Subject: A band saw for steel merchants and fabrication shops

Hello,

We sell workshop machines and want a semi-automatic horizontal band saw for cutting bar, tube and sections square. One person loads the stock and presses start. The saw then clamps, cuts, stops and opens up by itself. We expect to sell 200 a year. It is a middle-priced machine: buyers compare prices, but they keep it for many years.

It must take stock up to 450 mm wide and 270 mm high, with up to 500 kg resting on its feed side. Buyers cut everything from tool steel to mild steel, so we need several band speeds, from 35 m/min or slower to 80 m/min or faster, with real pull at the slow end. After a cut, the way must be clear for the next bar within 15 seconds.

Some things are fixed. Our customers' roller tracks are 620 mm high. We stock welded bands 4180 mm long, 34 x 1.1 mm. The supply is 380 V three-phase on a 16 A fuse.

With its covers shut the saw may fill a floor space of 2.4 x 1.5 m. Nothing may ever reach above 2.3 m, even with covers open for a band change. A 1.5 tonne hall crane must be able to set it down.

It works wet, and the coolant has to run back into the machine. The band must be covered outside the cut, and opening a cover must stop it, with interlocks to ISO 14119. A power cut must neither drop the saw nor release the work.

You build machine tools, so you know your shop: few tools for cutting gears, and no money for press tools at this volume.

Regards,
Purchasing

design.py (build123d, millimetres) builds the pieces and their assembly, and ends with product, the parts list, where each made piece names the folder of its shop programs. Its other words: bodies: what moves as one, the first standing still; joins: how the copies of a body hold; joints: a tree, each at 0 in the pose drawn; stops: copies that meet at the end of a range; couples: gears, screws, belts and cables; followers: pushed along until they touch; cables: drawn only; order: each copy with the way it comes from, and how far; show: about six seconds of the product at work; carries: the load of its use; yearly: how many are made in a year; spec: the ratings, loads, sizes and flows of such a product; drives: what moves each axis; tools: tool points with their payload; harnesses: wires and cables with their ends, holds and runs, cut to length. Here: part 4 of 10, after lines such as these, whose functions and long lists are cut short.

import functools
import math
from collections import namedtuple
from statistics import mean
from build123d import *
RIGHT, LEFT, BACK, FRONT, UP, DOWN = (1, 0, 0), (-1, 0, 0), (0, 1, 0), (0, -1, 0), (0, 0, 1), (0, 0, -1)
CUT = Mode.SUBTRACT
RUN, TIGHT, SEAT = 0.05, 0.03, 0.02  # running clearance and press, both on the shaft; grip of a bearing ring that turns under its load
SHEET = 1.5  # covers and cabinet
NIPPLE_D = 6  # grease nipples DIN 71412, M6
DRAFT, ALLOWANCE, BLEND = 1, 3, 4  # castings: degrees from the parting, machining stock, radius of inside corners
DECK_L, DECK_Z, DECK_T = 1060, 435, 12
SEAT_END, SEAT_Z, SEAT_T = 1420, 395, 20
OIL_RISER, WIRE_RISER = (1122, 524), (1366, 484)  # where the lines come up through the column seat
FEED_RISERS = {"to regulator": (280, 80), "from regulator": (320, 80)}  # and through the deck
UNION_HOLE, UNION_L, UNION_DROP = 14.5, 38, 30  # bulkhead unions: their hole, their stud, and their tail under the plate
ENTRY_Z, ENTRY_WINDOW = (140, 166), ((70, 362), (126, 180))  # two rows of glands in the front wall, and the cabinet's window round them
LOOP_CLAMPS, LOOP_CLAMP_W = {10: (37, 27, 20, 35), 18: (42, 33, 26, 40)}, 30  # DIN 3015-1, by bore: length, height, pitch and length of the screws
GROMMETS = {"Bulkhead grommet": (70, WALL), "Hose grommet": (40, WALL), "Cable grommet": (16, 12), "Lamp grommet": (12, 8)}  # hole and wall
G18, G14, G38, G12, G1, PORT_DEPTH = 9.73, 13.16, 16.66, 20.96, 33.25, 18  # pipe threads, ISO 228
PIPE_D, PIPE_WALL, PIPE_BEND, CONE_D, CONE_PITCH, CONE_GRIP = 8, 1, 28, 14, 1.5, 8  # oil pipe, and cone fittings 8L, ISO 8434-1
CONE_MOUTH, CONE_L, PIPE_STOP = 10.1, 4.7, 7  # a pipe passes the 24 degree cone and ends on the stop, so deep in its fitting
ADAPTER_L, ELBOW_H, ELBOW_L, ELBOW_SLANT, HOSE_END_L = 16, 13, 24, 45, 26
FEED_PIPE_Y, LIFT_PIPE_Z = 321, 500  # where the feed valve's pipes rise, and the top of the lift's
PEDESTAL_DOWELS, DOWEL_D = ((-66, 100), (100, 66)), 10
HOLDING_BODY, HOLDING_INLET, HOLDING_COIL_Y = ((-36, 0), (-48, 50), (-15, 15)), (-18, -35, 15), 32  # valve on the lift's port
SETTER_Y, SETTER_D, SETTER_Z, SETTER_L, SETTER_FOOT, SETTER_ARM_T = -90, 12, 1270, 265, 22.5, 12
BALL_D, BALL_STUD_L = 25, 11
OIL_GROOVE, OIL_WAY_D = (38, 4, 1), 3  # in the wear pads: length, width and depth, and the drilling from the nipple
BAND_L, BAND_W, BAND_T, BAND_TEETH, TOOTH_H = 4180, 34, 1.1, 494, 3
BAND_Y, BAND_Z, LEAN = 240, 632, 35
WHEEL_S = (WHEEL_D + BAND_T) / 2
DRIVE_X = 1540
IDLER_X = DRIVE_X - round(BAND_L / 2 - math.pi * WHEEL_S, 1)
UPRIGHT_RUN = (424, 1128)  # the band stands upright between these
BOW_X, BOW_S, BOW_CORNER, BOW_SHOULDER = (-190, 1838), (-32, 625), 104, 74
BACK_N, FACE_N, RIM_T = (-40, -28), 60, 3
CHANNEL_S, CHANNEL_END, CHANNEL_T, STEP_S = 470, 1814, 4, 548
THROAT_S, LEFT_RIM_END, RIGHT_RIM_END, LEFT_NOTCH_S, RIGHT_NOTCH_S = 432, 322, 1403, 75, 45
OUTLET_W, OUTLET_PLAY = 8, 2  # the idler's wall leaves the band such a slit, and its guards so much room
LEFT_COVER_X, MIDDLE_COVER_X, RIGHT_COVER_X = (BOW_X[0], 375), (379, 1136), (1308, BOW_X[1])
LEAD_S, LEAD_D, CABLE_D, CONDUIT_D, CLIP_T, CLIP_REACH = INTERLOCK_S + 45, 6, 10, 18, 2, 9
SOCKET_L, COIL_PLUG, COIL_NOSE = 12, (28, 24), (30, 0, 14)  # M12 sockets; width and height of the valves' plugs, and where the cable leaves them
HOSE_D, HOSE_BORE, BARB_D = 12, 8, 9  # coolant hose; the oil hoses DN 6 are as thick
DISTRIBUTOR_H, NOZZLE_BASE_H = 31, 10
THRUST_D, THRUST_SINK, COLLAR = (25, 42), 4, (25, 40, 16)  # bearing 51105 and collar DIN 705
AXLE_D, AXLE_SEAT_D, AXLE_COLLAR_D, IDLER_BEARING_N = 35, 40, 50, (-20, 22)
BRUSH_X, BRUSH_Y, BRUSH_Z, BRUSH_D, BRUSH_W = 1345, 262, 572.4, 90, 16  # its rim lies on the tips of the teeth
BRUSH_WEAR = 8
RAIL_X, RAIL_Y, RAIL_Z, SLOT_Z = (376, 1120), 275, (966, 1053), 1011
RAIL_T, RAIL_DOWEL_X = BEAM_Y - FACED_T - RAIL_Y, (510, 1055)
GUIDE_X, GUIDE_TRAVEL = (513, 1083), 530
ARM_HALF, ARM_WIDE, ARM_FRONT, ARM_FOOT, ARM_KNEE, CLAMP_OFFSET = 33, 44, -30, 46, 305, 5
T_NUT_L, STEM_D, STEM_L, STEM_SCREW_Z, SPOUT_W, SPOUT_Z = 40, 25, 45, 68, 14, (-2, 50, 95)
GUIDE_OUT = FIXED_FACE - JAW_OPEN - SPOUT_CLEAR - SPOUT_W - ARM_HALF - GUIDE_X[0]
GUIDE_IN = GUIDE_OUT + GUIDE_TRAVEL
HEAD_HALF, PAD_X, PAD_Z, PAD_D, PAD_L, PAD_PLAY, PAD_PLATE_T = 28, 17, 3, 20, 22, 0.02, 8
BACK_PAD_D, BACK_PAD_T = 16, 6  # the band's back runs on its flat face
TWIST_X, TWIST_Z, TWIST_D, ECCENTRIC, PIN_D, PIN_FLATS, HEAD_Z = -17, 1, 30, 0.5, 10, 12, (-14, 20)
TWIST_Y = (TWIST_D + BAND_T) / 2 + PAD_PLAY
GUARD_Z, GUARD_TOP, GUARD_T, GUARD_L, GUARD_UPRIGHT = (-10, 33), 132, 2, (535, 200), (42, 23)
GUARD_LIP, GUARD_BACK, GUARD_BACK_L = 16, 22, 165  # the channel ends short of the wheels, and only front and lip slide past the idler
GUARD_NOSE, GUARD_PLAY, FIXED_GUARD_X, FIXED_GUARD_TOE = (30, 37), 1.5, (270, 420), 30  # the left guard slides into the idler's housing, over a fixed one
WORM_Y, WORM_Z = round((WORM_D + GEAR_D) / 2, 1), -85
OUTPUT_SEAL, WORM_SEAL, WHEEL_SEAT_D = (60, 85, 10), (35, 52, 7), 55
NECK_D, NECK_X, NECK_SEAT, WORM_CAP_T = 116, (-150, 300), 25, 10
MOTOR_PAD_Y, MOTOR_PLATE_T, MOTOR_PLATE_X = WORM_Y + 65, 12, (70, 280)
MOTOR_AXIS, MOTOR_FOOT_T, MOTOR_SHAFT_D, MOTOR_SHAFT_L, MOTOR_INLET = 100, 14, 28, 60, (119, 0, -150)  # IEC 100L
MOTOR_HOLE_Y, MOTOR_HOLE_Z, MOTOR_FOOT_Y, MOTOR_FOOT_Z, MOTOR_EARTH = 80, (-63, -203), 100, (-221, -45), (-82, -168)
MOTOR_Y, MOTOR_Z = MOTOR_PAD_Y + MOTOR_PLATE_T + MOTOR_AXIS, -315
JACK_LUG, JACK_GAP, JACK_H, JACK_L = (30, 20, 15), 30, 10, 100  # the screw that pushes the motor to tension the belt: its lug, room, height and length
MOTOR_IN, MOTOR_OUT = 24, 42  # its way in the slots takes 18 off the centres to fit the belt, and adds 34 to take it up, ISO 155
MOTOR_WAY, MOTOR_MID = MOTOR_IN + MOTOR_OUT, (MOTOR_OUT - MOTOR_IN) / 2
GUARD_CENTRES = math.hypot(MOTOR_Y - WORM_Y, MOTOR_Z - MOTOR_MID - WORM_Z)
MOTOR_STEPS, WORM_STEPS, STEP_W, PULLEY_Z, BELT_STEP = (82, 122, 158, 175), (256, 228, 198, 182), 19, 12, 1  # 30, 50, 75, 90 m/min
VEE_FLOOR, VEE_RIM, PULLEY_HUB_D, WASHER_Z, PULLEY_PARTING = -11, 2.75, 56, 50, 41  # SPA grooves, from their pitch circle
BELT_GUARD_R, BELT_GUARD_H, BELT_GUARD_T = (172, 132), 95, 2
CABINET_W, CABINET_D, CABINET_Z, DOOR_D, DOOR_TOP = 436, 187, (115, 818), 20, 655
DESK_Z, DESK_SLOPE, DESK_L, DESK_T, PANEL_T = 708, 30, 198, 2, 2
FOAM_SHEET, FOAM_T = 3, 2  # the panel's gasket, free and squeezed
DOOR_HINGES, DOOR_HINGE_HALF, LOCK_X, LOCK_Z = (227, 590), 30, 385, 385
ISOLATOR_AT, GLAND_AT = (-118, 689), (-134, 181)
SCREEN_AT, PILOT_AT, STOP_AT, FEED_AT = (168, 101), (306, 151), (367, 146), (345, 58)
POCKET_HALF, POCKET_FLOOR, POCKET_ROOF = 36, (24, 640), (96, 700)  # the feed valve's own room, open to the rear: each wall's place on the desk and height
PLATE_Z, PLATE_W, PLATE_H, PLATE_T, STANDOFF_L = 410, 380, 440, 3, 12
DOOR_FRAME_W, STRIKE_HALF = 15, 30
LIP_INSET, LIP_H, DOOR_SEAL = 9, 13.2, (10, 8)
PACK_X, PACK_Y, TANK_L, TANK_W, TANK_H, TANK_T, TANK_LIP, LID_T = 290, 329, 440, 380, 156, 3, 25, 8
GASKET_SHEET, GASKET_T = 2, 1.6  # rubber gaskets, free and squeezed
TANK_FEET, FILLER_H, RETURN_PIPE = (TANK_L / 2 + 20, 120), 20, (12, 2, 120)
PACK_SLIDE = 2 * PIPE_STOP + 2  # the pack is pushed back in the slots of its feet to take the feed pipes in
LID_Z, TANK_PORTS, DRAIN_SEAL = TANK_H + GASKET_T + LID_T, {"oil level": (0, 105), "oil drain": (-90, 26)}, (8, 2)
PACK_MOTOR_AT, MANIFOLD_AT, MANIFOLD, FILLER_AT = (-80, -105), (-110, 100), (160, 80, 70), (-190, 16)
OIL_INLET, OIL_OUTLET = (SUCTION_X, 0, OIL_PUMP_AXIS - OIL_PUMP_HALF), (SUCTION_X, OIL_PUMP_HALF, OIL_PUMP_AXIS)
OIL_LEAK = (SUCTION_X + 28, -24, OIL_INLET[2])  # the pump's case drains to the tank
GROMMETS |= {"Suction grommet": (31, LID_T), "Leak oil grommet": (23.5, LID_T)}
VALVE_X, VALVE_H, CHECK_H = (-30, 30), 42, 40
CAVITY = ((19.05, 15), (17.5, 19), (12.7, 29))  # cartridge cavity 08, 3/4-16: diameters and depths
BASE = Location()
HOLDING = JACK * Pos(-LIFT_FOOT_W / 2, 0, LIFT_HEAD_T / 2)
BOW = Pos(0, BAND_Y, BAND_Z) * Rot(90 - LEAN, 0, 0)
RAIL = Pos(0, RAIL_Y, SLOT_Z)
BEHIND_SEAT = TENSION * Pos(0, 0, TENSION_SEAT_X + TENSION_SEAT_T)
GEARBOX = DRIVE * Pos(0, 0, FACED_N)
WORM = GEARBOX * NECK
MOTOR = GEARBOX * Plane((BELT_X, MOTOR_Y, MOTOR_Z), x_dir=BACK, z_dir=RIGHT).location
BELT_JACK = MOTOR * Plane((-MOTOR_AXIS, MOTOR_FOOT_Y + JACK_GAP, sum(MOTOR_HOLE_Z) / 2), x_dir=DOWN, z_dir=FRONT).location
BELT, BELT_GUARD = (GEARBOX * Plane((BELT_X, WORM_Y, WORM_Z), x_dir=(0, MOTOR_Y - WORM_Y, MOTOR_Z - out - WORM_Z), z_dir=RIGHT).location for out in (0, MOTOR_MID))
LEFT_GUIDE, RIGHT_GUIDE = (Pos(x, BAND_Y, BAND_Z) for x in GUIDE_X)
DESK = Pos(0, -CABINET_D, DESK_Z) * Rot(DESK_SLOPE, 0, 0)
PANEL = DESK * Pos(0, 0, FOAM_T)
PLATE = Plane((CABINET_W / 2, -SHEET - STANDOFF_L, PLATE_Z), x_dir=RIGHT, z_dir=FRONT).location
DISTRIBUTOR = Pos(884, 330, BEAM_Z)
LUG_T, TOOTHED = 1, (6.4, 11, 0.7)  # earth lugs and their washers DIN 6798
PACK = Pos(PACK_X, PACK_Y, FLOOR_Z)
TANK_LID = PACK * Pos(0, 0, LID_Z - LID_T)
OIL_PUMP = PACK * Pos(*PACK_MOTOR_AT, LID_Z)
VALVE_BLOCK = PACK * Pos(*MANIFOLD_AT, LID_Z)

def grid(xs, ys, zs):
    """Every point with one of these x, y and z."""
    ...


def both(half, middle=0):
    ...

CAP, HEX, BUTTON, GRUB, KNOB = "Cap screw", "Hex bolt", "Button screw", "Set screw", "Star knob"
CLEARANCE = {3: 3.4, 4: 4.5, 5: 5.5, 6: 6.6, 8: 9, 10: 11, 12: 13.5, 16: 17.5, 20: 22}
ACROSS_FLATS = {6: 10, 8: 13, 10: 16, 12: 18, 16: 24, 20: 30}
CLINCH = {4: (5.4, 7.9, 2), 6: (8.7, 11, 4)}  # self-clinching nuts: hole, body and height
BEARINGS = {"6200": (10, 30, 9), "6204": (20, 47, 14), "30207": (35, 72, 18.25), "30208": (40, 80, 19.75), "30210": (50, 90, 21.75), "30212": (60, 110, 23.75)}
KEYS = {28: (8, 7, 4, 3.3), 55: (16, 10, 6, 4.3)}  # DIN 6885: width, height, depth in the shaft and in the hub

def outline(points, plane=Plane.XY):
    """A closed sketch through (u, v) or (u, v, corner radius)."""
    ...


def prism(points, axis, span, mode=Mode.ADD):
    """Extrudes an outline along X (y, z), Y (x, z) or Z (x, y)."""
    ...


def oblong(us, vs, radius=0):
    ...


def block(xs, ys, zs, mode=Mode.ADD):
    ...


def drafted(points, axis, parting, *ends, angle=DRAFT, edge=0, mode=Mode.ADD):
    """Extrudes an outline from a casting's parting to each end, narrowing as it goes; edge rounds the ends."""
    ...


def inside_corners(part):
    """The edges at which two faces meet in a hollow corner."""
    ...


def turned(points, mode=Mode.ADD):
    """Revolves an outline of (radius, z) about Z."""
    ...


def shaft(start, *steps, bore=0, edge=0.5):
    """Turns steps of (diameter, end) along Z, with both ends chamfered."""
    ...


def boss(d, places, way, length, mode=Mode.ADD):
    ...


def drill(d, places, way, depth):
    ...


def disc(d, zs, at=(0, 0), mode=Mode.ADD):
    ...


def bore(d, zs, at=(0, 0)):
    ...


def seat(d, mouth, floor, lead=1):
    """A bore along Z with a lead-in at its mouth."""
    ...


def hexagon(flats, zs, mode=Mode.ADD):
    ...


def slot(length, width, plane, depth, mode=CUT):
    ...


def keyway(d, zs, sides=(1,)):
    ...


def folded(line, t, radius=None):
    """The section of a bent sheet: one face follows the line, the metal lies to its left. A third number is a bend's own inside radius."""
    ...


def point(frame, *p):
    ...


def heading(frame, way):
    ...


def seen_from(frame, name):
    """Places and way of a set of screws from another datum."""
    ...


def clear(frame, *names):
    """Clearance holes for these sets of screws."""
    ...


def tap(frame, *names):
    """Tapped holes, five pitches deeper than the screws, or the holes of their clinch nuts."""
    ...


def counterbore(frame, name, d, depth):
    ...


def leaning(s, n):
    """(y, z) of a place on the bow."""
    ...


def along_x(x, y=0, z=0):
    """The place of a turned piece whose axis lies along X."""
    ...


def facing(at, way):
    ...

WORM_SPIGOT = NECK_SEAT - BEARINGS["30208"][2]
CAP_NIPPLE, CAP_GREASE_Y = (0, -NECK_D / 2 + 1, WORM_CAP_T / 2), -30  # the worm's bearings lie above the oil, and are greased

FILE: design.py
def worm_cap():
    shaft(-WORM_SPIGOT, (BEARINGS["30208"][1] - RUN, 0), (NECK_D, WORM_CAP_T))
    bore(68, (-WORM_SPIGOT, -2))
    block(both(NECK_D / 2), (-NECK_D / 2, CAP_NIPPLE[1]), (0, WORM_CAP_T), CUT)
    drill(NIPPLE_D, [CAP_NIPPLE], BACK, 11)
    drill(OIL_WAY_D, [CAP_NIPPLE], BACK, CAP_GREASE_Y - CAP_NIPPLE[1] + 1)
    bore(OIL_WAY_D + 1, (-2, CAP_NIPPLE[2] + 2), (0, CAP_GREASE_Y))
    clear(WORM * Pos(0, 0, NECK_X[1]), "open cap")


def make_blind_cap():
    with BuildPart() as piece:
        worm_cap()
    return piece.part


def make_open_cap():
    with BuildPart() as piece:
        worm_cap()
        bore(38, (-2, WORM_CAP_T))
        seat(WORM_SEAL[1], WORM_CAP_T, WORM_CAP_T - WORM_SEAL[2], 0.5)
    return piece.part


def make_motor_plate():
    frame = GEARBOX * Pos(0, MOTOR_PAD_Y, 0)
    with BuildPart() as piece:
        prism(oblong(MOTOR_PLATE_X, (MOTOR_Z - MOTOR_OUT - MOTOR_FOOT_Y - 3, WORM_Z + 50), 10), "Y", (0, MOTOR_PLATE_T))
        clear(frame, "motor plate")
        tap(frame, "bow earth", "guard stay")
        for x, _, z in seen_from(frame, "motor")[0]:
            slot(MOTOR_WAY + CLEARANCE[10], CLEARANCE[10], Plane((x, 0, z - MOTOR_MID), x_dir=UP, z_dir=BACK), MOTOR_PLATE_T)  # belt take-up
    return piece.part


def make_jack_lug():
    width, high, thick = JACK_LUG
    with BuildPart() as piece:
        prism([(-width / 2, 0), (width / 2, 0), (width / 2, high, 6), (-width / 2, high, 6)], "Z", (-thick, 0))
        tap(BELT_JACK, "belt jack")
    return piece.part


def vee(r, z, inner, outer):
    """A section between the flanks of an SPA groove, 11 wide at its pitch radius r, 38 degrees."""
    half = lambda offset: 5.5 + offset * math.tan(math.radians(19))
    return [(r + outer, z - half(outer)), (r + inner, z - half(inner)), (r + inner, z + half(inner)), (r + outer, z + half(outer))]


def turn_pulley(steps, hub=()):
    """Steps with their grooves, bore, washer seat and keyway."""
    points, top = [(0, -PULLEY_Z if hub else 0), *hub], len(steps) * STEP_W
    for k, d in enumerate(steps):
        points += [(d / 2 + VEE_RIM, k * STEP_W), *vee(d / 2, (k + 0.5) * STEP_W, VEE_FLOOR, VEE_RIM), (d / 2 + VEE_RIM, (k + 1) * STEP_W)]
    turned([*points, (0, top)], Mode.INTERSECT)
    bore(PULLEY_HUB_D + 10, (WASHER_Z, top))
    bore(MOTOR_SHAFT_D, (-PULLEY_Z, top))
    keyway(MOTOR_SHAFT_D, (-PULLEY_Z, top))


def pulley_dish(r):
    """The hollow in a cast pulley's outer end, round the washer's boss."""
    hub, floor, top = PULLEY_HUB_D / 2, WASHER_Z - BLEND, len(MOTOR_STEPS) * STEP_W + ALLOWANCE
    return [(r + 3, top), (r, floor, BLEND), (hub + 0.5, floor, 3), (hub, WASHER_Z + ALLOWANCE), (0, WASHER_Z + ALLOWANCE)]


def worm_pulley_casting():
    large, _, third, small = (d / 2 + VEE_RIM + ALLOWANCE for d in WORM_STEPS)
    hub, back, dish = PULLEY_HUB_D / 2, -ALLOWANCE, pulley_dish(66)
    with BuildPart() as piece:
        turned([(0, back), (hub, back), (hub + 2, 34, BLEND), (84, 34, BLEND), (107, back), (large, back), (large + 1, PULLEY_PARTING), (third + 2, PULLEY_PARTING + 1, 3),
                (third, 3 * STEP_W + ALLOWANCE), (small, dish[0][1]), *dish])
    return piece.part


def motor_pulley_casting():
    small, second, _, large = (d / 2 + VEE_RIM + ALLOWANCE for d in MOTOR_STEPS)
    hub, back, dish = PULLEY_HUB_D / 2, -PULLEY_Z - ALLOWANCE, pulley_dish(56)
    faces = [k * STEP_W - ALLOWANCE for k in range(3)]
    with BuildPart() as piece:
        turned([(0, back), (hub, back), (hub + 0.5, faces[0], 3), (small, faces[0]), (small + 0.5, faces[1], 3), (second, faces[1]), (second + 0.5, faces[2], 3), (large, faces[2]),
                (large + 1, PULLEY_PARTING), (large, dish[0][1]), *dish])
    return piece.part


def make_worm_pulley():
    with BuildPart() as piece:
        add(worm_pulley_casting())
        turn_pulley(WORM_STEPS)
    return piece.part


def make_motor_pulley():
    neck = PULLEY_HUB_D / 2 - ALLOWANCE
    with BuildPart() as piece:
        add(motor_pulley_casting())
        turn_pulley(MOTOR_STEPS, [(neck, -PULLEY_Z), (neck, 0)])
    return piece.part


def make_pulley_washer():
    with BuildPart() as piece:
        shaft(0, (45, 5), bore=CLEARANCE[10])
    return piece.part


def belt_guard_outline(inset):
    big, small = (r - inset for r in BELT_GUARD_R)
    lean = math.asin((big - small) / GUARD_CENTRES)
    u, v = math.sin(lean), math.cos(lean)
    with BuildSketch() as sketch:
        with BuildLine():
            ThreePointArc((big * u, big * v), (-big, 0), (big * u, -big * v))
            ThreePointArc((GUARD_CENTRES + small * u, -small * v), (GUARD_CENTRES + small, 0), (GUARD_CENTRES + small * u, small * v))
            for side in (-1, 1):
                Line((big * u, side * big * v), (GUARD_CENTRES + small * u, side * small * v))
        make_face()
    return sketch.sketch


def make_belt_guard_back():
    with BuildPart() as piece:
        extrude(belt_guard_outline(0), BELT_GUARD_T)
        bore(56, (0, BELT_GUARD_T))
        slot(MOTOR_WAY + PULLEY_HUB_D, PULLEY_HUB_D, Plane((GUARD_CENTRES, 0, 0), x_dir=heading(BELT_GUARD.inverse() * MOTOR, BACK), z_dir=UP), BELT_GUARD_T)
        clear(BELT_GUARD, "open cap", "guard stay")
    return piece.part


def make_motor_shield():
    """It rides on the motor's front feet, and keeps the slot in the guard's back shut."""
    foot, face, end = MOTOR_FOOT_T - MOTOR_AXIS, -0.25, MOTOR_HOLE_Z[0] - 18
    with BuildPart() as piece:
        prism(folded([(PULLEY_HUB_D, face), (foot, face), (foot, end)], SHEET), "Y", both(MOTOR_FOOT_Y))
        prism(oblong(both(63), (end - 10, -14), 5), "X", (foot, foot + SHEET), CUT)
        bore(PULLEY_HUB_D, (face - SHEET, face))
        for y in both(MOTOR_HOLE_Y):
            slot(CLEARANCE[10] + 3, CLEARANCE[10], Plane((foot, y, MOTOR_HOLE_Z[0]), x_dir=UP, z_dir=RIGHT), SHEET)
    return piece.part


def make_belt_guard_rim():
    with BuildPart() as piece:
        extrude(belt_guard_outline(0), BELT_GUARD_H - 2 * BELT_GUARD_T)
        extrude(belt_guard_outline(SHEET), BELT_GUARD_H, mode=CUT)
        with Locations(Rot(0, 0, -math.degrees(math.asin((BELT_GUARD_R[0] - BELT_GUARD_R[1]) / GUARD_CENTRES))) * Pos(GUARD_CENTRES / 2, BELT_GUARD_R[0])):
            Box(0.4, 4 * SHEET, 2 * BELT_GUARD_H, mode=CUT)  # welded seam
    return piece.part


def make_belt_guard_post():
    length = BELT_GUARD_H - 2 * BELT_GUARD_T
    with BuildPart() as piece:
        shaft(0, (12, length))
        bore(6, (length - 14, length))
    return piece.part


def make_belt_guard_lid():
    with BuildPart() as piece:
        extrude(belt_guard_outline(0), BELT_GUARD_T)
        clear(BELT_GUARD * Pos(0, 0, BELT_GUARD_H - BELT_GUARD_T), "guard lid")
    return piece.part


# ---------------------------------------------------------------- Band guides and brush

SLOT_W, SLOT_LIP, SLOT_ROOM, SLOT_FLOOR = 18, 8, 30, 20  # for M16 T-nuts
STOP_PIN_D = 8
STOP_PIN_X = both((GUIDE_TRAVEL + T_NUT_L + STOP_PIN_D) / 2, GUIDE_X[0] + CLAMP_OFFSET + (GUIDE_OUT + GUIDE_IN) / 2)

def make_rail():
    with BuildPart() as piece:
        block(RAIL_X, (0, RAIL_T), [z - SLOT_Z for z in RAIL_Z])
        block(RAIL_X, (0, SLOT_LIP), both(SLOT_W / 2), CUT)
        block(RAIL_X, (SLOT_LIP, SLOT_FLOOR), both(SLOT_ROOM / 2), CUT)
        drill(STOP_PIN_D, grid(STOP_PIN_X, SLOT_FLOOR, 0), BACK, 20)
        drill(DOWEL_D, grid(RAIL_DOWEL_X, SLOT_FLOOR, 0), BACK, 20)
        clear(RAIL, "rail")
        counterbore(RAIL, "rail", 15, 10)
    return piece.part


ARM_TOP, ARM_SEAT, TONGUE_Z, TONGUE_H, TONGUE_GAP, LUG_W, LUG_Z = RAIL_Z[1] - BAND_Z, RAIL_Y - BAND_Y, both(SLOT_W / 2 - RUN, SLOT_Z - BAND_Z), 3, T_NUT_L + 2, 14, (58, 118)


def arm_casting(side):
    """An arm that widens toward the cut, on that side; it is moulded on its front."""
    front, back, foot = ARM_FRONT - ALLOWANCE, ARM_SEAT + TONGUE_H + ALLOWANCE, ARM_FOOT - ALLOWANCE - 1
    with BuildPart() as piece:
        drafted([(-side * ARM_HALF, foot), (side * ARM_HALF, foot), (side * ARM_HALF, 135), (side * ARM_WIDE, ARM_KNEE), (side * ARM_WIDE, ARM_TOP, 4), (-side * ARM_HALF, ARM_TOP, 4)], "Y", ARM_FRONT, front, back)
        drafted(oblong((0, -side * (ARM_HALF + LUG_W)), LUG_Z, 3), "Y", ARM_FRONT, front, ARM_FRONT + 18)  # lug for the band guard
        fillet(inside_corners(piece.part), BLEND - 1)
        drafted(oblong(both(20), (130, ARM_KNEE), 10), "Y", back, ARM_FRONT + 16, angle=2 * DRAFT, edge=BLEND, mode=CUT)  # hollow back
        if side < 0:
            prism([(back, 124), (0, 145, 8), (0, 322, 8), (back, 324)], "X", both(ARM_WIDE), CUT)  # way for the cables
    return piece.part


def guide_arm(side):
    tongue = [(ARM_SEAT, TONGUE_Z[0]), (ARM_SEAT + TONGUE_H, TONGUE_Z[0]), (ARM_SEAT + TONGUE_H, TONGUE_Z[1]), (ARM_SEAT, TONGUE_Z[1])]
    add(arm_casting(side))
    prism([(ARM_FRONT, ARM_FOOT), (ARM_SEAT, ARM_FOOT), *tongue, (ARM_SEAT, ARM_TOP + 5), (ARM_FRONT, ARM_TOP + 5)], "X", both(2 * ARM_WIDE), Mode.INTERSECT)
    block((-side * ARM_HALF, -side * 2 * ARM_HALF), (ARM_FRONT, ARM_FRONT + GUARD_T), (LUG_Z[0] - BLEND, LUG_Z[1] + BLEND), CUT)
    block(both(TONGUE_GAP / 2, side * CLAMP_OFFSET), (ARM_SEAT, ARM_SEAT + TONGUE_H), TONGUE_Z, CUT)
    bore(STEM_D, (ARM_FOOT, ARM_FOOT + STEM_L + 3))


def make_left_arm():
    with BuildPart() as piece:
        guide_arm(1)
        clear(LEFT_GUIDE, "left clamp")
        tap(LEFT_GUIDE, "left stem", "left guard")
    return piece.part


def make_right_arm():
    with BuildPart() as piece:
        guide_arm(-1)
        drill(5, [(3, ARM_FRONT, 210)], BACK, 16)
        clear(RIGHT_GUIDE, "right clamp")
        tap(RIGHT_GUIDE, "right stem", "right guard")
    return piece.part


def make_t_nut():
    with BuildPart() as piece:
        block(both(T_NUT_L / 2), (SLOT_LIP, SLOT_FLOOR - 1), both(SLOT_ROOM / 2 - 1))
        block(both(T_NUT_L / 2), (1, SLOT_LIP), both(SLOT_W / 2 - 0.2))
        drill(16, [(0, 0, 0)], BACK, SLOT_FLOOR)
    return piece.part


BACK_PAD_Z = BAND_W / 2 + PAD_PLAY
STEM_FLAT, BAND_SLIT = oblong(both(STEM_D), both(5.1, STEM_SCREW_Z)), 3


def make_guide_head():
    with BuildPart() as piece:
        block(both(ARM_HALF), both(HEAD_HALF), (HEAD_Z[1], ARM_FOOT))
        block((1, ARM_HALF), both(HEAD_HALF), HEAD_Z)
        shaft(ARM_FOOT - 1, (STEM_D - RUN, ARM_FOOT + STEM_L), edge=1)
        for side in (-1, 1):
            prism(STEM_FLAT, "Y", (side * STEM_D, side * (STEM_D / 2 - 2)), CUT)
        block((0, ARM_HALF), both(BAND_SLIT / 2), (HEAD_Z[0], HEAD_Z[1] - 1), CUT)
        drill(PAD_D, [(PAD_X, -HEAD_HALF, PAD_Z)], BACK, 2 * HEAD_HALF)
        bore(BACK_PAD_D, (HEAD_Z[0], BACK_PAD_Z + BACK_PAD_T), (PAD_X, 0))
        drill(PIN_D, grid(TWIST_X + ECCENTRIC, both(TWIST_Y), HEAD_Z[1]), UP, 21)
        tap(LEFT_GUIDE, "left pad plate -1", "left pad plate 1", "left pins", "spout")
    return piece.part


def make_pad_plate():
    with BuildPart() as piece:
        prism(oblong((1, ARM_HALF), (HEAD_Z[0], HEAD_Z[1] + 2), 2), "Y", (0, PAD_PLATE_T))
        clear(LEFT_GUIDE * Pos(0, HEAD_HALF, 0), "left pad plate 1")
        tap(LEFT_GUIDE * Pos(0, HEAD_HALF, 0), "left pad 1")
    return piece.part


def make_eccentric_pin():  # turned with a spanner until its roller touches the band
    inside, _, width = BEARINGS["6200"]
    with BuildPart() as shank:
        shaft(HEAD_Z[1] - 1, (PIN_D - SEAT, HEAD_Z[1] + 18))
    with BuildPart() as piece:
        shaft(TWIST_Z, (inside + SEAT / 2, HEAD_Z[1]))
        disc(14, (TWIST_Z + width, HEAD_Z[1]))
        for side in (-1, 1):
            block(both(PIN_FLATS), (side * PIN_FLATS / 2, side * PIN_FLATS), (HEAD_Z[1] - 7, HEAD_Z[1]), CUT)
        with Locations((ECCENTRIC, 0)):
            add(shank.part)
    return piece.part


def band_guard(side, length, upright, frame, screws):
    """A channel over the band, on that side of its arm."""
    near, edge, relief, boxed, far = (side * (ARM_HALF + x) for x in (0.5, upright, upright + GUARD_T, GUARD_BACK_L, length))
    front = [(ARM_FRONT, z) for z in GUARD_Z[::-1]]
    with BuildPart() as piece:
        prism(folded([(ARM_FRONT + GUARD_LIP, GUARD_Z[1]), *front], GUARD_T), "X", (relief, far))
        prism(folded([(GUARD_BACK, GUARD_Z[0]), (GUARD_BACK, GUARD_Z[1]), *front], GUARD_T), "X", (relief, boxed))
        prism([(near, GUARD_Z[0]), (relief, GUARD_Z[0]), (relief, GUARD_Z[1] - 6), (edge, GUARD_Z[1] - 6), (edge, GUARD_TOP), (near, GUARD_TOP)], "Y", (ARM_FRONT, ARM_FRONT + GUARD_T))
        clear(frame, screws)
    return piece.part


def make_left_band_guard():
    far = -ARM_HALF - GUARD_L[0]
    with BuildPart() as piece:
        add(band_guard(-1, GUARD_L[0], GUARD_UPRIGHT[0], LEFT_GUIDE, "left guard"))
        prism([(far, GUARD_Z[0]), (far + GUARD_NOSE[0], GUARD_Z[0]), (far, GUARD_Z[0] + GUARD_NOSE[1])], "Y", (ARM_FRONT, ARM_FRONT + GUARD_T), CUT)  # clears the housing's corner
    return piece.part


def make_fixed_band_guard():  # a channel from the idler's wall on; the left guard still laps it at the end of the guide's travel
    inset, floor, (start, end) = GUARD_T + GUARD_PLAY, BOW_S[0] + RIM_T, FIXED_GUARD_X
    front, back, mouth = BAND_Y + ARM_FRONT + inset, BAND_Y + GUARD_BACK - inset, LEFT_RIM_END + CHANNEL_T + OUTLET_PLAY
    toe = leaning(floor, BACK_N[1] + 10)
    knee = toe[1] + (toe[0] - front) * math.tan(math.radians(LEAN))
    low, step, top = BAND_Z + GUARD_Z[0], BAND_Z + TWIST_Z - 2, BAND_Z + GUARD_Z[1] - inset
    edge = top - 3 * GUARD_T
    with BuildPart() as piece:
        prism(folded([(front, edge), (front, knee), toe], GUARD_T), "X", (start, LEFT_COVER_X[1]))
        prism(folded([(back, low), (back, top), (front, top), (front, low)], GUARD_T), "X", (mouth, end))
        block((end, end + FIXED_GUARD_TOE), (front, front + GUARD_T), (low, step))
        tap(BASE, "fixed guard")
    return piece.part


def make_right_band_guard():
    return band_guard(1, GUARD_L[1], GUARD_UPRIGHT[1], RIGHT_GUIDE, "right guard")


def make_spout():
    """It straddles the band and wets both its sides."""
    with BuildPart() as piece:
        block((0, SPOUT_W), (-7, 17), SPOUT_Z[:2])
        disc(BARB_D, SPOUT_Z[1:], (SPOUT_W / 2, 0))
        bore(6, SPOUT_Z[::2], (SPOUT_W / 2, 0))
        bore(8, (SPOUT_Z[0], SPOUT_Z[1] - 4), (SPOUT_W / 2, 0))
        block((0, SPOUT_W), both(BAND_SLIT / 2), (SPOUT_Z[0], HEAD_Z[1] - 1), CUT)
        clear(LEFT_GUIDE * Pos(ARM_HALF, 0, 0), "spout")
        counterbore(LEFT_GUIDE * Pos(ARM_HALF, 0, 0), "spout", 9, SPOUT_W)
    return piece.part


def make_brush_bracket():
    (places, way), uphill = seen_from(Pos(BRUSH_X, BRUSH_Y, BRUSH_Z), "brush bracket"), Vector(heading(BOW, BACK))
    top_y, top_z = leaning(88, BACK_N[0])
    knee = top_z - (top_y - BRUSH_Y) / math.tan(math.radians(LEAN))
    with BuildPart() as piece:
        prism(folded([(top_y - BRUSH_Y, top_z - BRUSH_Z), (0, knee - BRUSH_Z), (0, -31)], 3), "X", (-48, 56))
        drill(CLEARANCE[10], [(0, 0, 0)], BACK, 3)
        for at in places:
            slot(CLEARANCE[8] + BRUSH_WEAR, CLEARANCE[8], Plane(Vector(at) - uphill * BRUSH_WEAR / 2, x_dir=uphill, z_dir=way).offset(-1), 5)
    return piece.part


def make_brush_pin():
    with BuildPart() as piece:
        shaft(-17, (10, -3), (7.7, 0), (16 - RUN, BRUSH_W + 10.4), (22, BRUSH_W + 15), edge=1)
        bore(6, (BRUSH_W + 8, BRUSH_W + 15))
        hexagon(6, (BRUSH_W + 10, BRUSH_W + 15), CUT)
    return piece.part


DISTRIBUTOR_PORTS = (((-13, 0, -12), RIGHT, 16), ((-5, 52, -12), FRONT, 52), ((0, 0, -DISTRIBUTOR_H), UP, 24))  # inlet, left guide, nozzle


def make_distributor():
    with BuildPart() as piece:
        block(both(13), (-13, 52), (-DISTRIBUTOR_H, 0))
        for at, way, deep in DISTRIBUTOR_PORTS:
            drill(G18, [at], way, 12)
            drill(6, [at], way, deep)
        clear(DISTRIBUTOR, "distributor")
    return piece.part


# ---------------------------------------------------------------- Cabinet

DOOR_Y = DOOR_D - CABINET_D
DESK_RISE = math.tan(math.radians(DESK_SLOPE))
PANEL_EDGE, POCKET_X = oblong((8, CABINET_W - 8), (2, DESK_L), 2), both(POCKET_HALF, FEED_AT[0])
DESK_WINDOWS = ([(30, 20, 5), (285, 20, 5), (285, 118, 5), (CABINET_W - 30, 118, 5), (CABINET_W - 30, DESK_L - 18, 5), (30, DESK_L - 18, 5)],
                oblong(*[both(30, middle) for middle in FEED_AT], 5))  # for the electric devices, and for the feed valve


def make_cabinet_shell():
    knee = DESK_Z + 13
    with BuildPart() as piece:
        prism(folded([(CABINET_W, -CABINET_D), (CABINET_W, 0), (0, 0), (0, -CABINET_D)], SHEET), "Z", CABINET_Z)
        block((0, CABINET_W), (-CABINET_D, DOOR_Y), (CABINET_Z[0], DOOR_TOP + 2), CUT)
        prism([(-CABINET_D, knee), (-CABINET_D + (CABINET_Z[1] - knee) / DESK_RISE, CABINET_Z[1]), (-CABINET_D, CABINET_Z[1])], "X", (0, CABINET_W), CUT)
        drill(22.3, [(0, *ISOLATOR_AT)], RIGHT, SHEET)
        drill(16.2, [(0, *GLAND_AT)], RIGHT, SHEET)
        prism(oblong(*ENTRY_WINDOW, 6), "Y", (-SHEET, 0), CUT)
        prism(oblong(POCKET_X, (POCKET_FLOOR[1] + SHEET, POCKET_ROOF[1]), 3), "Y", (-SHEET, 0), CUT)
        clear(BASE, "cabinet")
    return piece.part


def make_cabinet_floor():
    with BuildPart() as piece:
        prism([(SHEET, DOOR_Y), (CABINET_W - SHEET, DOOR_Y), (CABINET_W - SHEET, -SHEET, SHEET), (SHEET, -SHEET, SHEET)], "Z", (0, SHEET))
    return piece.part


def make_desk():
    with BuildPart() as piece:
        prism(folded([(-SHEET - 1, DESK_Z + (CABINET_D - SHEET - 1) * DESK_RISE), (-CABINET_D, DESK_Z), (-CABINET_D, DOOR_TOP + 2), (DOOR_Y, DOOR_TOP + 2)], DESK_T), "X", (SHEET, CABINET_W - SHEET))
        for x in (SHEET, CABINET_W - SHEET):
            extrude(outline(oblong(both(2, x), (DESK_L + 12, DESK_L + 20)), Plane(DESK)), -3, mode=CUT)
        for window in DESK_WINDOWS:
            extrude(outline(window, Plane(DESK)), -3, mode=CUT)
        tap(BASE, "panel")
    return piece.part


def pocket_line(along, z):
    """(y, z) of a wall that leaves the desk squarely, and runs level to the cabinet's back."""
    _, y, top = point(DESK, 0, along, -DESK_T)
    return [(y, top), (y + (top - z) * DESK_RISE, z), (-SHEET, z)]


def pocket_wall(along, z):
    with BuildPart() as piece:
        prism(folded(pocket_line(along, z), SHEET), "X", POCKET_X)
    return piece.part


def make_pocket_floor():  # the pocket is welded oil-tight, and keeps the feed valve and its hoses out of the electrics
    return pocket_wall(*POCKET_FLOOR)


def make_pocket_roof():
    return pocket_wall(*POCKET_ROOF)


def make_pocket_cheek():
    with BuildPart() as piece:
        prism(pocket_line(*[v - 2 for v in POCKET_FLOOR]) + pocket_line(*[v + SHEET + 2 for v in POCKET_ROOF])[::-1], "X", (0, SHEET))
    return piece.part


def make_panel_gasket():
    with BuildPart() as piece:
        prism(PANEL_EDGE, "Z", (0, FOAM_SHEET))
        for window in DESK_WINDOWS:
            prism(window, "Z", (0, FOAM_SHEET), CUT)
        clear(DESK, "panel")
    return piece.part


def make_control_panel():
    with BuildPart() as piece:
        with BuildSketch():
            add(outline(PANEL_EDGE))
            with Locations(SCREEN_AT):
                Rectangle(174, 124, mode=CUT)
            with Locations(PILOT_AT, STOP_AT, FEED_AT):
                Circle(22.3 / 2, mode=CUT)  # 22 mm devices
        extrude(amount=PANEL_T)
        clear(PANEL, "panel")
    return piece.part


def make_door():
    relief = 2 * SHEET + 0.3
    xs, zs = (0, CABINET_W), (CABINET_Z[0], DOOR_TOP)
    with BuildPart() as piece:
        prism(folded([(xs[0], DOOR_Y), (xs[0], -CABINET_D), (xs[1], -CABINET_D), (xs[1], DOOR_Y)], SHEET), "Z", (zs[0] + relief, zs[1] - relief))
        prism(folded([(DOOR_Y, zs[1]), (-CABINET_D, zs[1]), (-CABINET_D, zs[0]), (DOOR_Y, zs[0])], SHEET), "X", (xs[0] + relief, xs[1] - relief))
        drill(19.2, [(LOCK_X, -CABINET_D, LOCK_Z)], BACK, SHEET)
    return piece.part


def make_door_strike():
    with BuildPart() as piece:
        block((-22, 0), (0, 3), both(STRIKE_HALF))
    return piece.part


DOORWAY = (SHEET, CABINET_W - SHEET), (CABINET_Z[0] + SHEET, DOOR_TOP + 2)


def doorway(inset, radius=0):
    return oblong(*[(low + inset, high - inset) for low, high in DOORWAY], radius)


def make_door_frame():
    ys = (DOOR_Y, DOOR_Y + SHEET)
    with BuildPart() as piece:
        prism(doorway(0), "Y", ys)
        prism(doorway(DOOR_FRAME_W, 5), "Y", ys, CUT)
        block((LOCK_X, CABINET_W), ys, both(STRIKE_HALF, LOCK_Z), CUT)
    return piece.part


def make_door_lip():  # two of them stand round the doorway and press into the door's seal
    x, z = ((high - low + SHEET) / 2 - LIP_INSET for low, high in DOORWAY)
    with BuildPart() as piece:
        prism(folded([(-x, z), (-x, -z), (x - SHEET, -z)], SHEET), "Y", (-LIP_H, 0))
    return piece.part


def make_plate_boss():
    with BuildPart() as piece:
        shaft(0, (19, STANDOFF_L), bore=6)
    return piece.part


def make_mounting_plate():
    with BuildPart() as piece:
        prism(oblong(both(PLATE_W / 2), both(PLATE_H / 2), 4), "Z", (0, PLATE_T))
        clear(PLATE, "mounting plate")
        tap(PLATE, "din rails", "wiring ducts")
    return piece.part


# ---------------------------------------------------------------- Power pack

NG6 = {"P": (10.4, 1.25), "T": (-10.4, 1.25), "A": (0, -7.55), "B": (0, 9.95)}  # ISO 4401-03, about the middle of the valve
GALLERY_D, GALLERY_Y, GALLERY_Z = 10, -20, 35
# Each valve port is drilled down to z, and out through the front (-1) or the rear (1). The lift valve's A is blind, so the gallery keeps its pressure during the cut.
MANIFOLD_PORTS = {name: (VALVE_X[valve] + NG6[letter][0], NG6[letter][1], z, side) for name, valve, letter, z, side in (
    ("lift", 0, "B", 54, 1), ("clamp", 1, "B", 54, 1), ("unclamp", 1, "A", 28, 1),
    ("to regulator", 0, "T", 14, -1), ("from regulator", 1, "T", 14, -1), ("pump", 1, "P", GALLERY_Z, -1), ("plug", 0, "P", GALLERY_Z, -1))}
DRAINS = [(*MANIFOLD_PORTS["from regulator"][:2], 0), (MANIFOLD[0] / 2 - 16, GALLERY_Y, 0)]
SWITCH_PORT = (MANIFOLD[0] / 2, *MANIFOLD_PORTS["clamp"][1:3])
DRAIN_SEAT = (12.4, 1.5)


def make_tank_shell():
    side = TANK_W / 2
    with BuildPart() as piece:
        prism(folded([(-side - TANK_LIP, TANK_H - TANK_T), (-side, TANK_H - TANK_T), (-side, 0), (side, 0), (side, TANK_H - TANK_T), (side + TANK_LIP, TANK_H - TANK_T)], TANK_T), "X", both(TANK_L / 2))
        tap(PACK, "tank lid")
    return piece.part


def make_tank_end():
    with BuildPart() as piece:
        prism(folded([(TANK_L / 2, TANK_H), (TANK_L / 2, 0), (TANK_L / 2 + 34, 0)], TANK_T), "Y", both(TANK_W / 2 + 5))
        for y in both(TANK_FEET[1]):
            slot(CLEARANCE[6] + 2 * PACK_SLIDE, CLEARANCE[6], Plane((TANK_FEET[0], y, 0), x_dir=BACK, z_dir=UP), TANK_T)
    return piece.part


def make_tank_front():
    with BuildPart() as piece:
        add(make_tank_end())
        drill(18, [(TANK_L / 2, *at) for at in TANK_PORTS.values()], RIGHT, TANK_T)
    return piece.part


def make_tank_baffle():  # between return and suction
    side = TANK_W / 2 - TANK_T
    with BuildPart() as piece:
        prism([(25 - side, 0), (side - 25, 0), (side, 25), (side, 75), (-side, 75), (-side, 25)], "X", (0, TANK_T))
    return piece.part


def make_tank_gasket():
    with BuildPart() as piece:
        prism(oblong(both(TANK_L / 2 + TANK_T), both(TANK_W / 2 + TANK_LIP), 4), "Z", (0, GASKET_SHEET))
        prism(oblong(both(TANK_L / 2 - 10), both(TANK_W / 2), 10), "Z", (0, GASKET_SHEET), CUT)
        clear(PACK * Pos(0, 0, TANK_H), "tank lid")
    return piece.part


def make_return_pipe():
    d, wall, length = RETURN_PIPE
    with BuildPart() as piece:
        turned(oblong((d / 2 - wall, d / 2), (0, length)))
    return piece.part


def make_tank_lid():
    with BuildPart() as piece:
        prism(oblong(both(TANK_L / 2 + TANK_T), both(TANK_W / 2 + TANK_LIP), 4), "Z", (0, LID_T))
        for name, at in (("Suction grommet", OIL_INLET), ("Leak oil grommet", OIL_LEAK)):
            bore(GROMMETS[name][0], (0, LID_T), point(Pos(*PACK_MOTOR_AT), *at)[:2])
        drill(7, [point(Pos(*MANIFOLD_AT), *p) for p in DRAINS], UP, LID_T)
        bore(36, (0, LID_T), FILLER_AT)
        clear(TANK_LID, "tank lid", "manifold")
        tap(TANK_LID, "pump motor")
    return piece.part


def make_filler_neck():
    with BuildPart() as piece:
        shaft(0, (48, FILLER_H), bore=G1)
    return piece.part


def make_manifold():
    length, width, high = MANIFOLD
    with BuildPart() as piece:
        block(both(length / 2), both(width / 2), (0, high))
        drill(GALLERY_D, [(-length / 2, GALLERY_Y, GALLERY_Z)], RIGHT, length)
        drill(G14, [(-length / 2, GALLERY_Y, GALLERY_Z)], RIGHT, PORT_DEPTH)  # gauge
        for d, deep in CAVITY:
            drill(d, [(length / 2, GALLERY_Y, GALLERY_Z)], LEFT, deep)
        for x, y, z, side in MANIFOLD_PORTS.values():
            bore(6, (z - 5, high), (x, y))
            drill(6, [(x, side * width / 2, z)], (0, -side, 0), width / 2 - side * y)
            drill(G14, [(x, side * width / 2, z)], (0, -side, 0), min(PORT_DEPTH, width / 2 - side * GALLERY_Y - GALLERY_D / 2))
        bore(6, (high - 10, high), (VALVE_X[0], NG6["A"][1]))
        drill(6, [SWITCH_PORT], LEFT, length / 2 - VALVE_X[1])
        drill(G14, [SWITCH_PORT], LEFT, PORT_DEPTH)
        drill(4, [(x + 16.25, 12.75, high) for x in VALVE_X], DOWN, 5)  # locating pins
        drill(6, DRAINS, UP, GALLERY_Z)
        drill(DRAIN_SEAT[0], DRAINS, UP, DRAIN_SEAT[1])
        tap(VALVE_BLOCK, "manifold", "lift valve", "vise valve")
    return piece.part


# The oil lines' fittings: ports that take a straight adapter, and unions under the column seat and the deck
OIL_PORT_FACES = {name: VALVE_BLOCK * facing((x, side * MANIFOLD[1] / 2, z), (0, side, 0)) for name, (x, _, z, side) in MANIFOLD_PORTS.items()}
ADAPTERS = {name: place for name, place in OIL_PORT_FACES.items() if name != "plug"} | {"pump outlet": OIL_PUMP * facing(OIL_OUTLET, BACK), "holding valve": HOLDING * Pos(*HOLDING_INLET)}
UNIONS = {"lift": Pos(*OIL_RISER, SEAT_Z - SEAT_T) * Rot(0, 0, 180)} | {name: Pos(*at, DECK_Z - DECK_T) * Rot(0, 0, 90) for name, at in FEED_RISERS.items()}
ADAPTER_ENDS = {name: place * Pos(0, 0, ADAPTER_L) for name, place in ADAPTERS.items()}
UNION_TOPS = {name: place * Pos(0, 0, UNION_L) for name, place in UNIONS.items()}
UNION_TAILS = {name: place * along_x(ELBOW_L, 0, -UNION_DROP) for name, place in UNIONS.items()}

# Each pipe leaves its two fittings squarely, and crosses over in the plane at this y or z
PIPES = {
    "Pump pipe": (ADAPTER_ENDS["pump"], ADAPTER_ENDS["pump outlet"], BACK, PACK_Y),
    "Feed pipe": (ADAPTER_ENDS["to regulator"], UNION_TAILS["to regulator"], BACK, FEED_PIPE_Y),
    "Feed return pipe": (ADAPTER_ENDS["from regulator"], UNION_TAILS["from regulator"], BACK, FEED_PIPE_Y),
    "Lift pipe": (UNION_TOPS["lift"], ADAPTER_ENDS["holding valve"], UP, LIFT_PIPE_Z),
}


def pipe_corners(name):
    """A pipe's centre line without its bends, from stop to stop, seen from the mouth of its first fitting."""
    start, end, way, level = PIPES[name]
    ends = [Vector(point(place, 0, 0, -PIPE_STOP)) for place in (start, end)]
    knees = [p + Vector(way) * (level - p.dot(Vector(way))) for p in ends]
    return [Vector(point(start.inverse(), *p)) for p in (ends[0], *knees, ends[1])]


def oil_pipe(name):
    start, *knees, end = pipe_corners(name)
    out, across, on = ((b - a).normalized() * PIPE_BEND for a, b in zip((start, *knees), (*knees, end)))
    with BuildPart() as piece:
        with BuildLine() as path:
            Line(start, knees[0] - out)
            TangentArc(knees[0] - out, knees[0] + across, tangent=out)
            if (knees[1] - knees[0]).length > 2 * PIPE_BEND + RUN:
                Line(knees[0] + across, knees[1] - across)
            TangentArc(knees[1] - across, knees[1] + on, tangent=across)
            Line(knees[1] + on, end)
        with BuildSketch(Plane.XY.offset(-PIPE_STOP)):
            Circle(PIPE_D / 2)
            Circle(PIPE_D / 2 - PIPE_WALL, mode=CUT)
        sweep(path=path.wire())
    return piece.part


def make_pump_pipe():
    return oil_pipe("Pump pipe")


def make_feed_pipe():
    return oil_pipe("Feed pipe")


def make_feed_return_pipe():
    return oil_pipe("Feed return pipe")


def make_lift_pipe():
    return oil_pipe("Lift pipe")


# ---------------------------------------------------------------- Bought parts


@functools.cache
def make_screw(kind, d, length):
    key = {3: 2.5, 4: 3, 5: 4, 6: 5, 8: 6, 10: 8, 12: 10, 16: 14, 20: 17}[d]
    with BuildPart() as piece:
        turned([(0, -length), (d / 2 - 0.5, -length), (d / 2, 0.5 - length), (d / 2, 0), (0, 0)])
        if kind == CAP:
            head = {3: 5.5, 4: 7, 5: 8.5, 6: 10, 8: 13, 10: 16, 12: 18, 16: 24, 20: 30}[d] / 2
            turned([(0, 0), (head, 0), (head, 0.9 * d), (head - 0.1 * d, d), (0, d)])
            hexagon(key, (0.45 * d, d), CUT)
        elif kind == HEX:
            hexagon(ACROSS_FLATS[d], (0, {6: 4, 8: 5.3, 10: 6.4, 12: 7.5, 16: 10}[d]))
        elif kind == BUTTON:
            head = {4: 7.6, 5: 9.5, 6: 10.5, 8: 14}[d] / 2
            turned([(0, 0), (head, 0), (head, 0.3 * d, 0.3 * d), (0.4 * d, 0.55 * d), (0, 0.55 * d)])
            hexagon({4: 2.5, 5: 3, 6: 4, 8: 5}[d], (0.2 * d, 0.55 * d), CUT)
        elif kind == KNOB:
            turned([(0, 0), (d, 0), (d, 8, 2), (2 * d, 8), (2 * d, 16, 3), (0, 16)])
            with PolarLocations(2.3 * d, 7):
                Cylinder(0.6 * d, 40, mode=CUT)
        else:
            hexagon(d / 2, (-0.4 * d, 0), CUT)
    return piece.part


def make_nut(d):
    high = {6: 5.2, 8: 6.8, 10: 8.4, 12: 10.8, 16: 14.8, 20: 18}[d]
    with BuildPart() as piece:
        hexagon(ACROSS_FLATS[d], (0, high))
        bore(d, (0, high))
    return piece.part


def make_nylon_nut(d):
    with BuildPart() as piece:
        add(make_nut(d))
        shaft(0, (0.94 * ACROSS_FLATS[d], {10: 11.4, 16: 19.6}[d]), bore=d, edge=0.1 * d)
    return piece.part


def make_clinch_nut(d):
    hole, body, high = CLINCH[d]
    with BuildPart() as piece:
        disc(body, (0, high))
        disc(hole, (-0.9, 0))
        bore(d, (-0.9, high))
    return piece.part


def make_weld_stud():
    with BuildPart() as piece:
        disc(8, (0, 1))
        shaft(0, (6, 12))
    return piece.part


def make_earth_lug():
    with BuildPart() as piece:
        disc(12, (0, LUG_T))
        block((0, 14), both(3), (0, LUG_T))
        boss(6, [(12, 0, 3.2)], RIGHT, 10)
        drill(4, [(14, 0, 3.2)], RIGHT, 8)
        bore(TOOTHED[0], (0, LUG_T))
    return piece.part


def make_pin(d, start, end):
    with BuildPart() as piece:
        shaft(start, (d, end))
    return piece.part


def make_spring_pin(d, length):
    with BuildPart() as piece:
        shaft(0, (d + 2 * TIGHT, length), bore=0.6 * d)
        block((0, d), both(0.4), (0, length), CUT)
    return piece.part


def make_ball_knob():
    with BuildPart() as piece:
        with Locations((0, 0, BALL_D / 2)):
            Sphere(BALL_D / 2)
        bore(BALL_D, (SETTER_FOOT, BALL_D))
        bore(8, (SETTER_FOOT - BALL_STUD_L - 4, SETTER_FOOT))
    return piece.part


def make_grommet(hole, wall):
    """It is pushed in toward +Z, through a wall that begins at z = 0."""
    r, inside = hole / 2, hole / 2 - min(5, hole / 4)
    with BuildPart() as piece:
        turned([(inside, -3), (r + 4, -3, 2), (r + 4, 0), (r, 0), (r, wall), (r + 1.5, wall), (r - 1, wall + 3), (inside, wall + 3)])
    return piece.part

def make_loop_clamp(d):
    """Both halves as one. It stands on z = 0, and its line runs along X."""
    length, high, pitch, _ = LOOP_CLAMPS[d]
    with BuildPart() as piece:
        prism(oblong(both(LOOP_CLAMP_W / 2), both(length / 2), 3), "Z", (0, high))
        drill(d, [(-LOOP_CLAMP_W / 2, 0, high / 2)], RIGHT, LOOP_CLAMP_W)
        drill(CLEARANCE[6], grid(0, both(pitch / 2), 0), UP, high)
    return piece.part


def m12_socket(at, way):
    """The male half of an M12 connector, IEC 61076-2."""
    boss(12, [at], way, SOCKET_L)
    drill(8.2, [Vector(at) + Vector(way) * SOCKET_L], -Vector(way), 9)


def recess(size, at, way):
    """A socket that is sunk along Z into a device."""
    width, high, deep = size
    block(both(width / 2, at[0]), both(high / 2, at[1]), (at[2], at[2] + way[2] * deep), CUT)


def coil_blades(play=0, mode=Mode.ADD):
    """EN 175301-803, form A: two blades 18 apart, and the earth blade."""
    wide, thick, zs = both(3.15 + play), 0.4 + play, (0, 9 + play)
    for y in both(9):
        block(wide, both(thick, y), zs, mode)
    block(both(thick, -9), wide, zs, mode)


def coil_socket():
    with BuildPart() as piece:
        block(both(COIL_PLUG[0] / 2), both(COIL_PLUG[0] / 2), (-12, 0))
        coil_blades()
    return piece.part


def make_valve_plug():
    width, high = COIL_PLUG
    with BuildPart() as piece:
        prism(oblong(both(width / 2), both(width / 2), 3), "Z", (0, high))
        boss(12, [COIL_NOSE], LEFT, COIL_NOSE[0] - width / 2)
        coil_blades(0.1, CUT)
        bore(CLEARANCE[3], (0, high))
    return piece.part


def make_clip(d):
    """It stands on z = 0, and its line runs along X."""
    middle, reach = d / 2 + CLIP_T, d / 2 + CLIP_REACH
    with BuildPart() as piece:
        prism(oblong(both(6), (-reach - 6, 0), 2), "Z", (0, CLIP_T))
        boss(d + 3, [(-5, 0, middle)], RIGHT, 10)
        drill(d, [(-6, 0, middle + 0.1)], RIGHT, 12)
        bore(CLEARANCE[5], (0, CLIP_T), (0, -reach))
    return piece.part


def make_ferrule():
    """As crimped: its lip grips the barb's root, its sleeve squeezes the hose."""
    with BuildPart() as piece:
        shaft(0, (HOSE_D + 1.5, 13), bore=BARB_D, edge=0.3)
        bore(HOSE_D - 0.4, (1, 13))
    return piece.part


def make_ring(inside, outside, width):
    with BuildPart() as piece:
        turned(oblong((inside / 2, outside / 2), (0, width)))
    return piece.part


def make_lip_seal(inside, outside, width):
    """Its back lies on z = 0; the lip points to the oil."""
    r, case = inside / 2, outside / 2 + RUN
    with BuildPart() as piece:
        turned([(r + 1, 0), (case, 0), (case, width), (case - 2, width), (case - 2, 2), (r + 3, 2), (r + 3, width - 0.5), (r, width - 0.5), (r, width - 2)])
    return piece.part


def make_o_ring(inside, cord):
    with BuildPart() as piece:
        Torus((inside + cord) / 2, cord / 2)
    return piece.part


@functools.cache
def make_bearing_ring(number, outer):
    """One ring with its half of the rolling elements. A tapered bearing's cone has its wide face on z = 0."""
    inside, outside, width = BEARINGS[number]
    wall, gap = (outside - inside) / 2, RUN * outer
    if len(number) == 5:
        race = [(inside / 2 + 0.7 * wall + gap, 0), (inside / 2 + 0.35 * wall + gap, width)]
    else:
        land, balls = (inside / 2 + share * wall + gap for share in (0.32, 0.75))
        low, high = both(0.25 * width + gap, width / 2)
        race = [(land, 0), (land, low), (balls, low), (balls, high), (land, high), (land, width)]
    seat, corner = (outside if outer else inside) / 2, 1.5 if len(number) == 5 else 0.3
    with BuildPart() as piece:
        turned([(seat, 0, corner), *race, (seat, width, corner)])
    return piece.part


def make_key(d, length):
    width, height, deep, _ = KEYS[d]
    with BuildPart() as piece:
        slot(length, width, Plane((d / 2 - deep, 0, 0), x_dir=UP, z_dir=RIGHT), height, Mode.ADD)
    return piece.part


def make_lock_nut():
    with BuildPart() as piece:
        shaft(0, (44, 2), (50, 8), (45, 11), bore=AXLE_D)
        with Locations((0, 0, 4)), PolarLocations(25, 4):
            Box(4, 5, 8, mode=CUT)
    return piece.part


def make_collar():
    with BuildPart() as piece:
        shaft(0, COLLAR[1:], bore=COLLAR[0])
        tap(BEHIND_SEAT, "collar")
    return piece.part


def make_eye_bolt():
    with BuildPart() as piece:
        turned([(0, -17), (4.5, -17), (5, -16.5), (5, 0), (12.5, 0), (12.5, 3), (8, 8), (0, 8)])
        with Locations(Plane.XZ.shift_origin((0, 0, 23))):
            Torus(17.5, 5)
    return piece.part


TWIST, FLAT_RUN = 90 - LEAN, (IDLER_X + 40, DRIVE_X - 40)  # outside these the band lies as on the wheels


def band_twist(x):
    """The angle by which the guides have turned the lower run."""
    share = min((x - FLAT_RUN[0]) / (UPRIGHT_RUN[0] - FLAT_RUN[0]), 1, (FLAT_RUN[1] - x) / (FLAT_RUN[1] - UPRIGHT_RUN[1]))
    return -TWIST * max(share, 0)


def on_band(along):
    """The place so far along the band from under the idler: X is the way it runs, Z leads to its back."""
    span, wrap = DRIVE_X - IDLER_X, math.pi * WHEEL_S
    upper, along = divmod(along, span + wrap)
    half = Pos(IDLER_X + span / 2, WHEEL_S) * Rot(0, 0, 180 * upper)
    if along > span:
        return half * Pos(span / 2, 0) * Rot(0, 0, 180 * (along - span) / wrap) * Pos(0, -WHEEL_S)
    return half * Pos(along - span / 2, -WHEEL_S) * Rot(0 if upper else band_twist(IDLER_X + along), 0, 0)
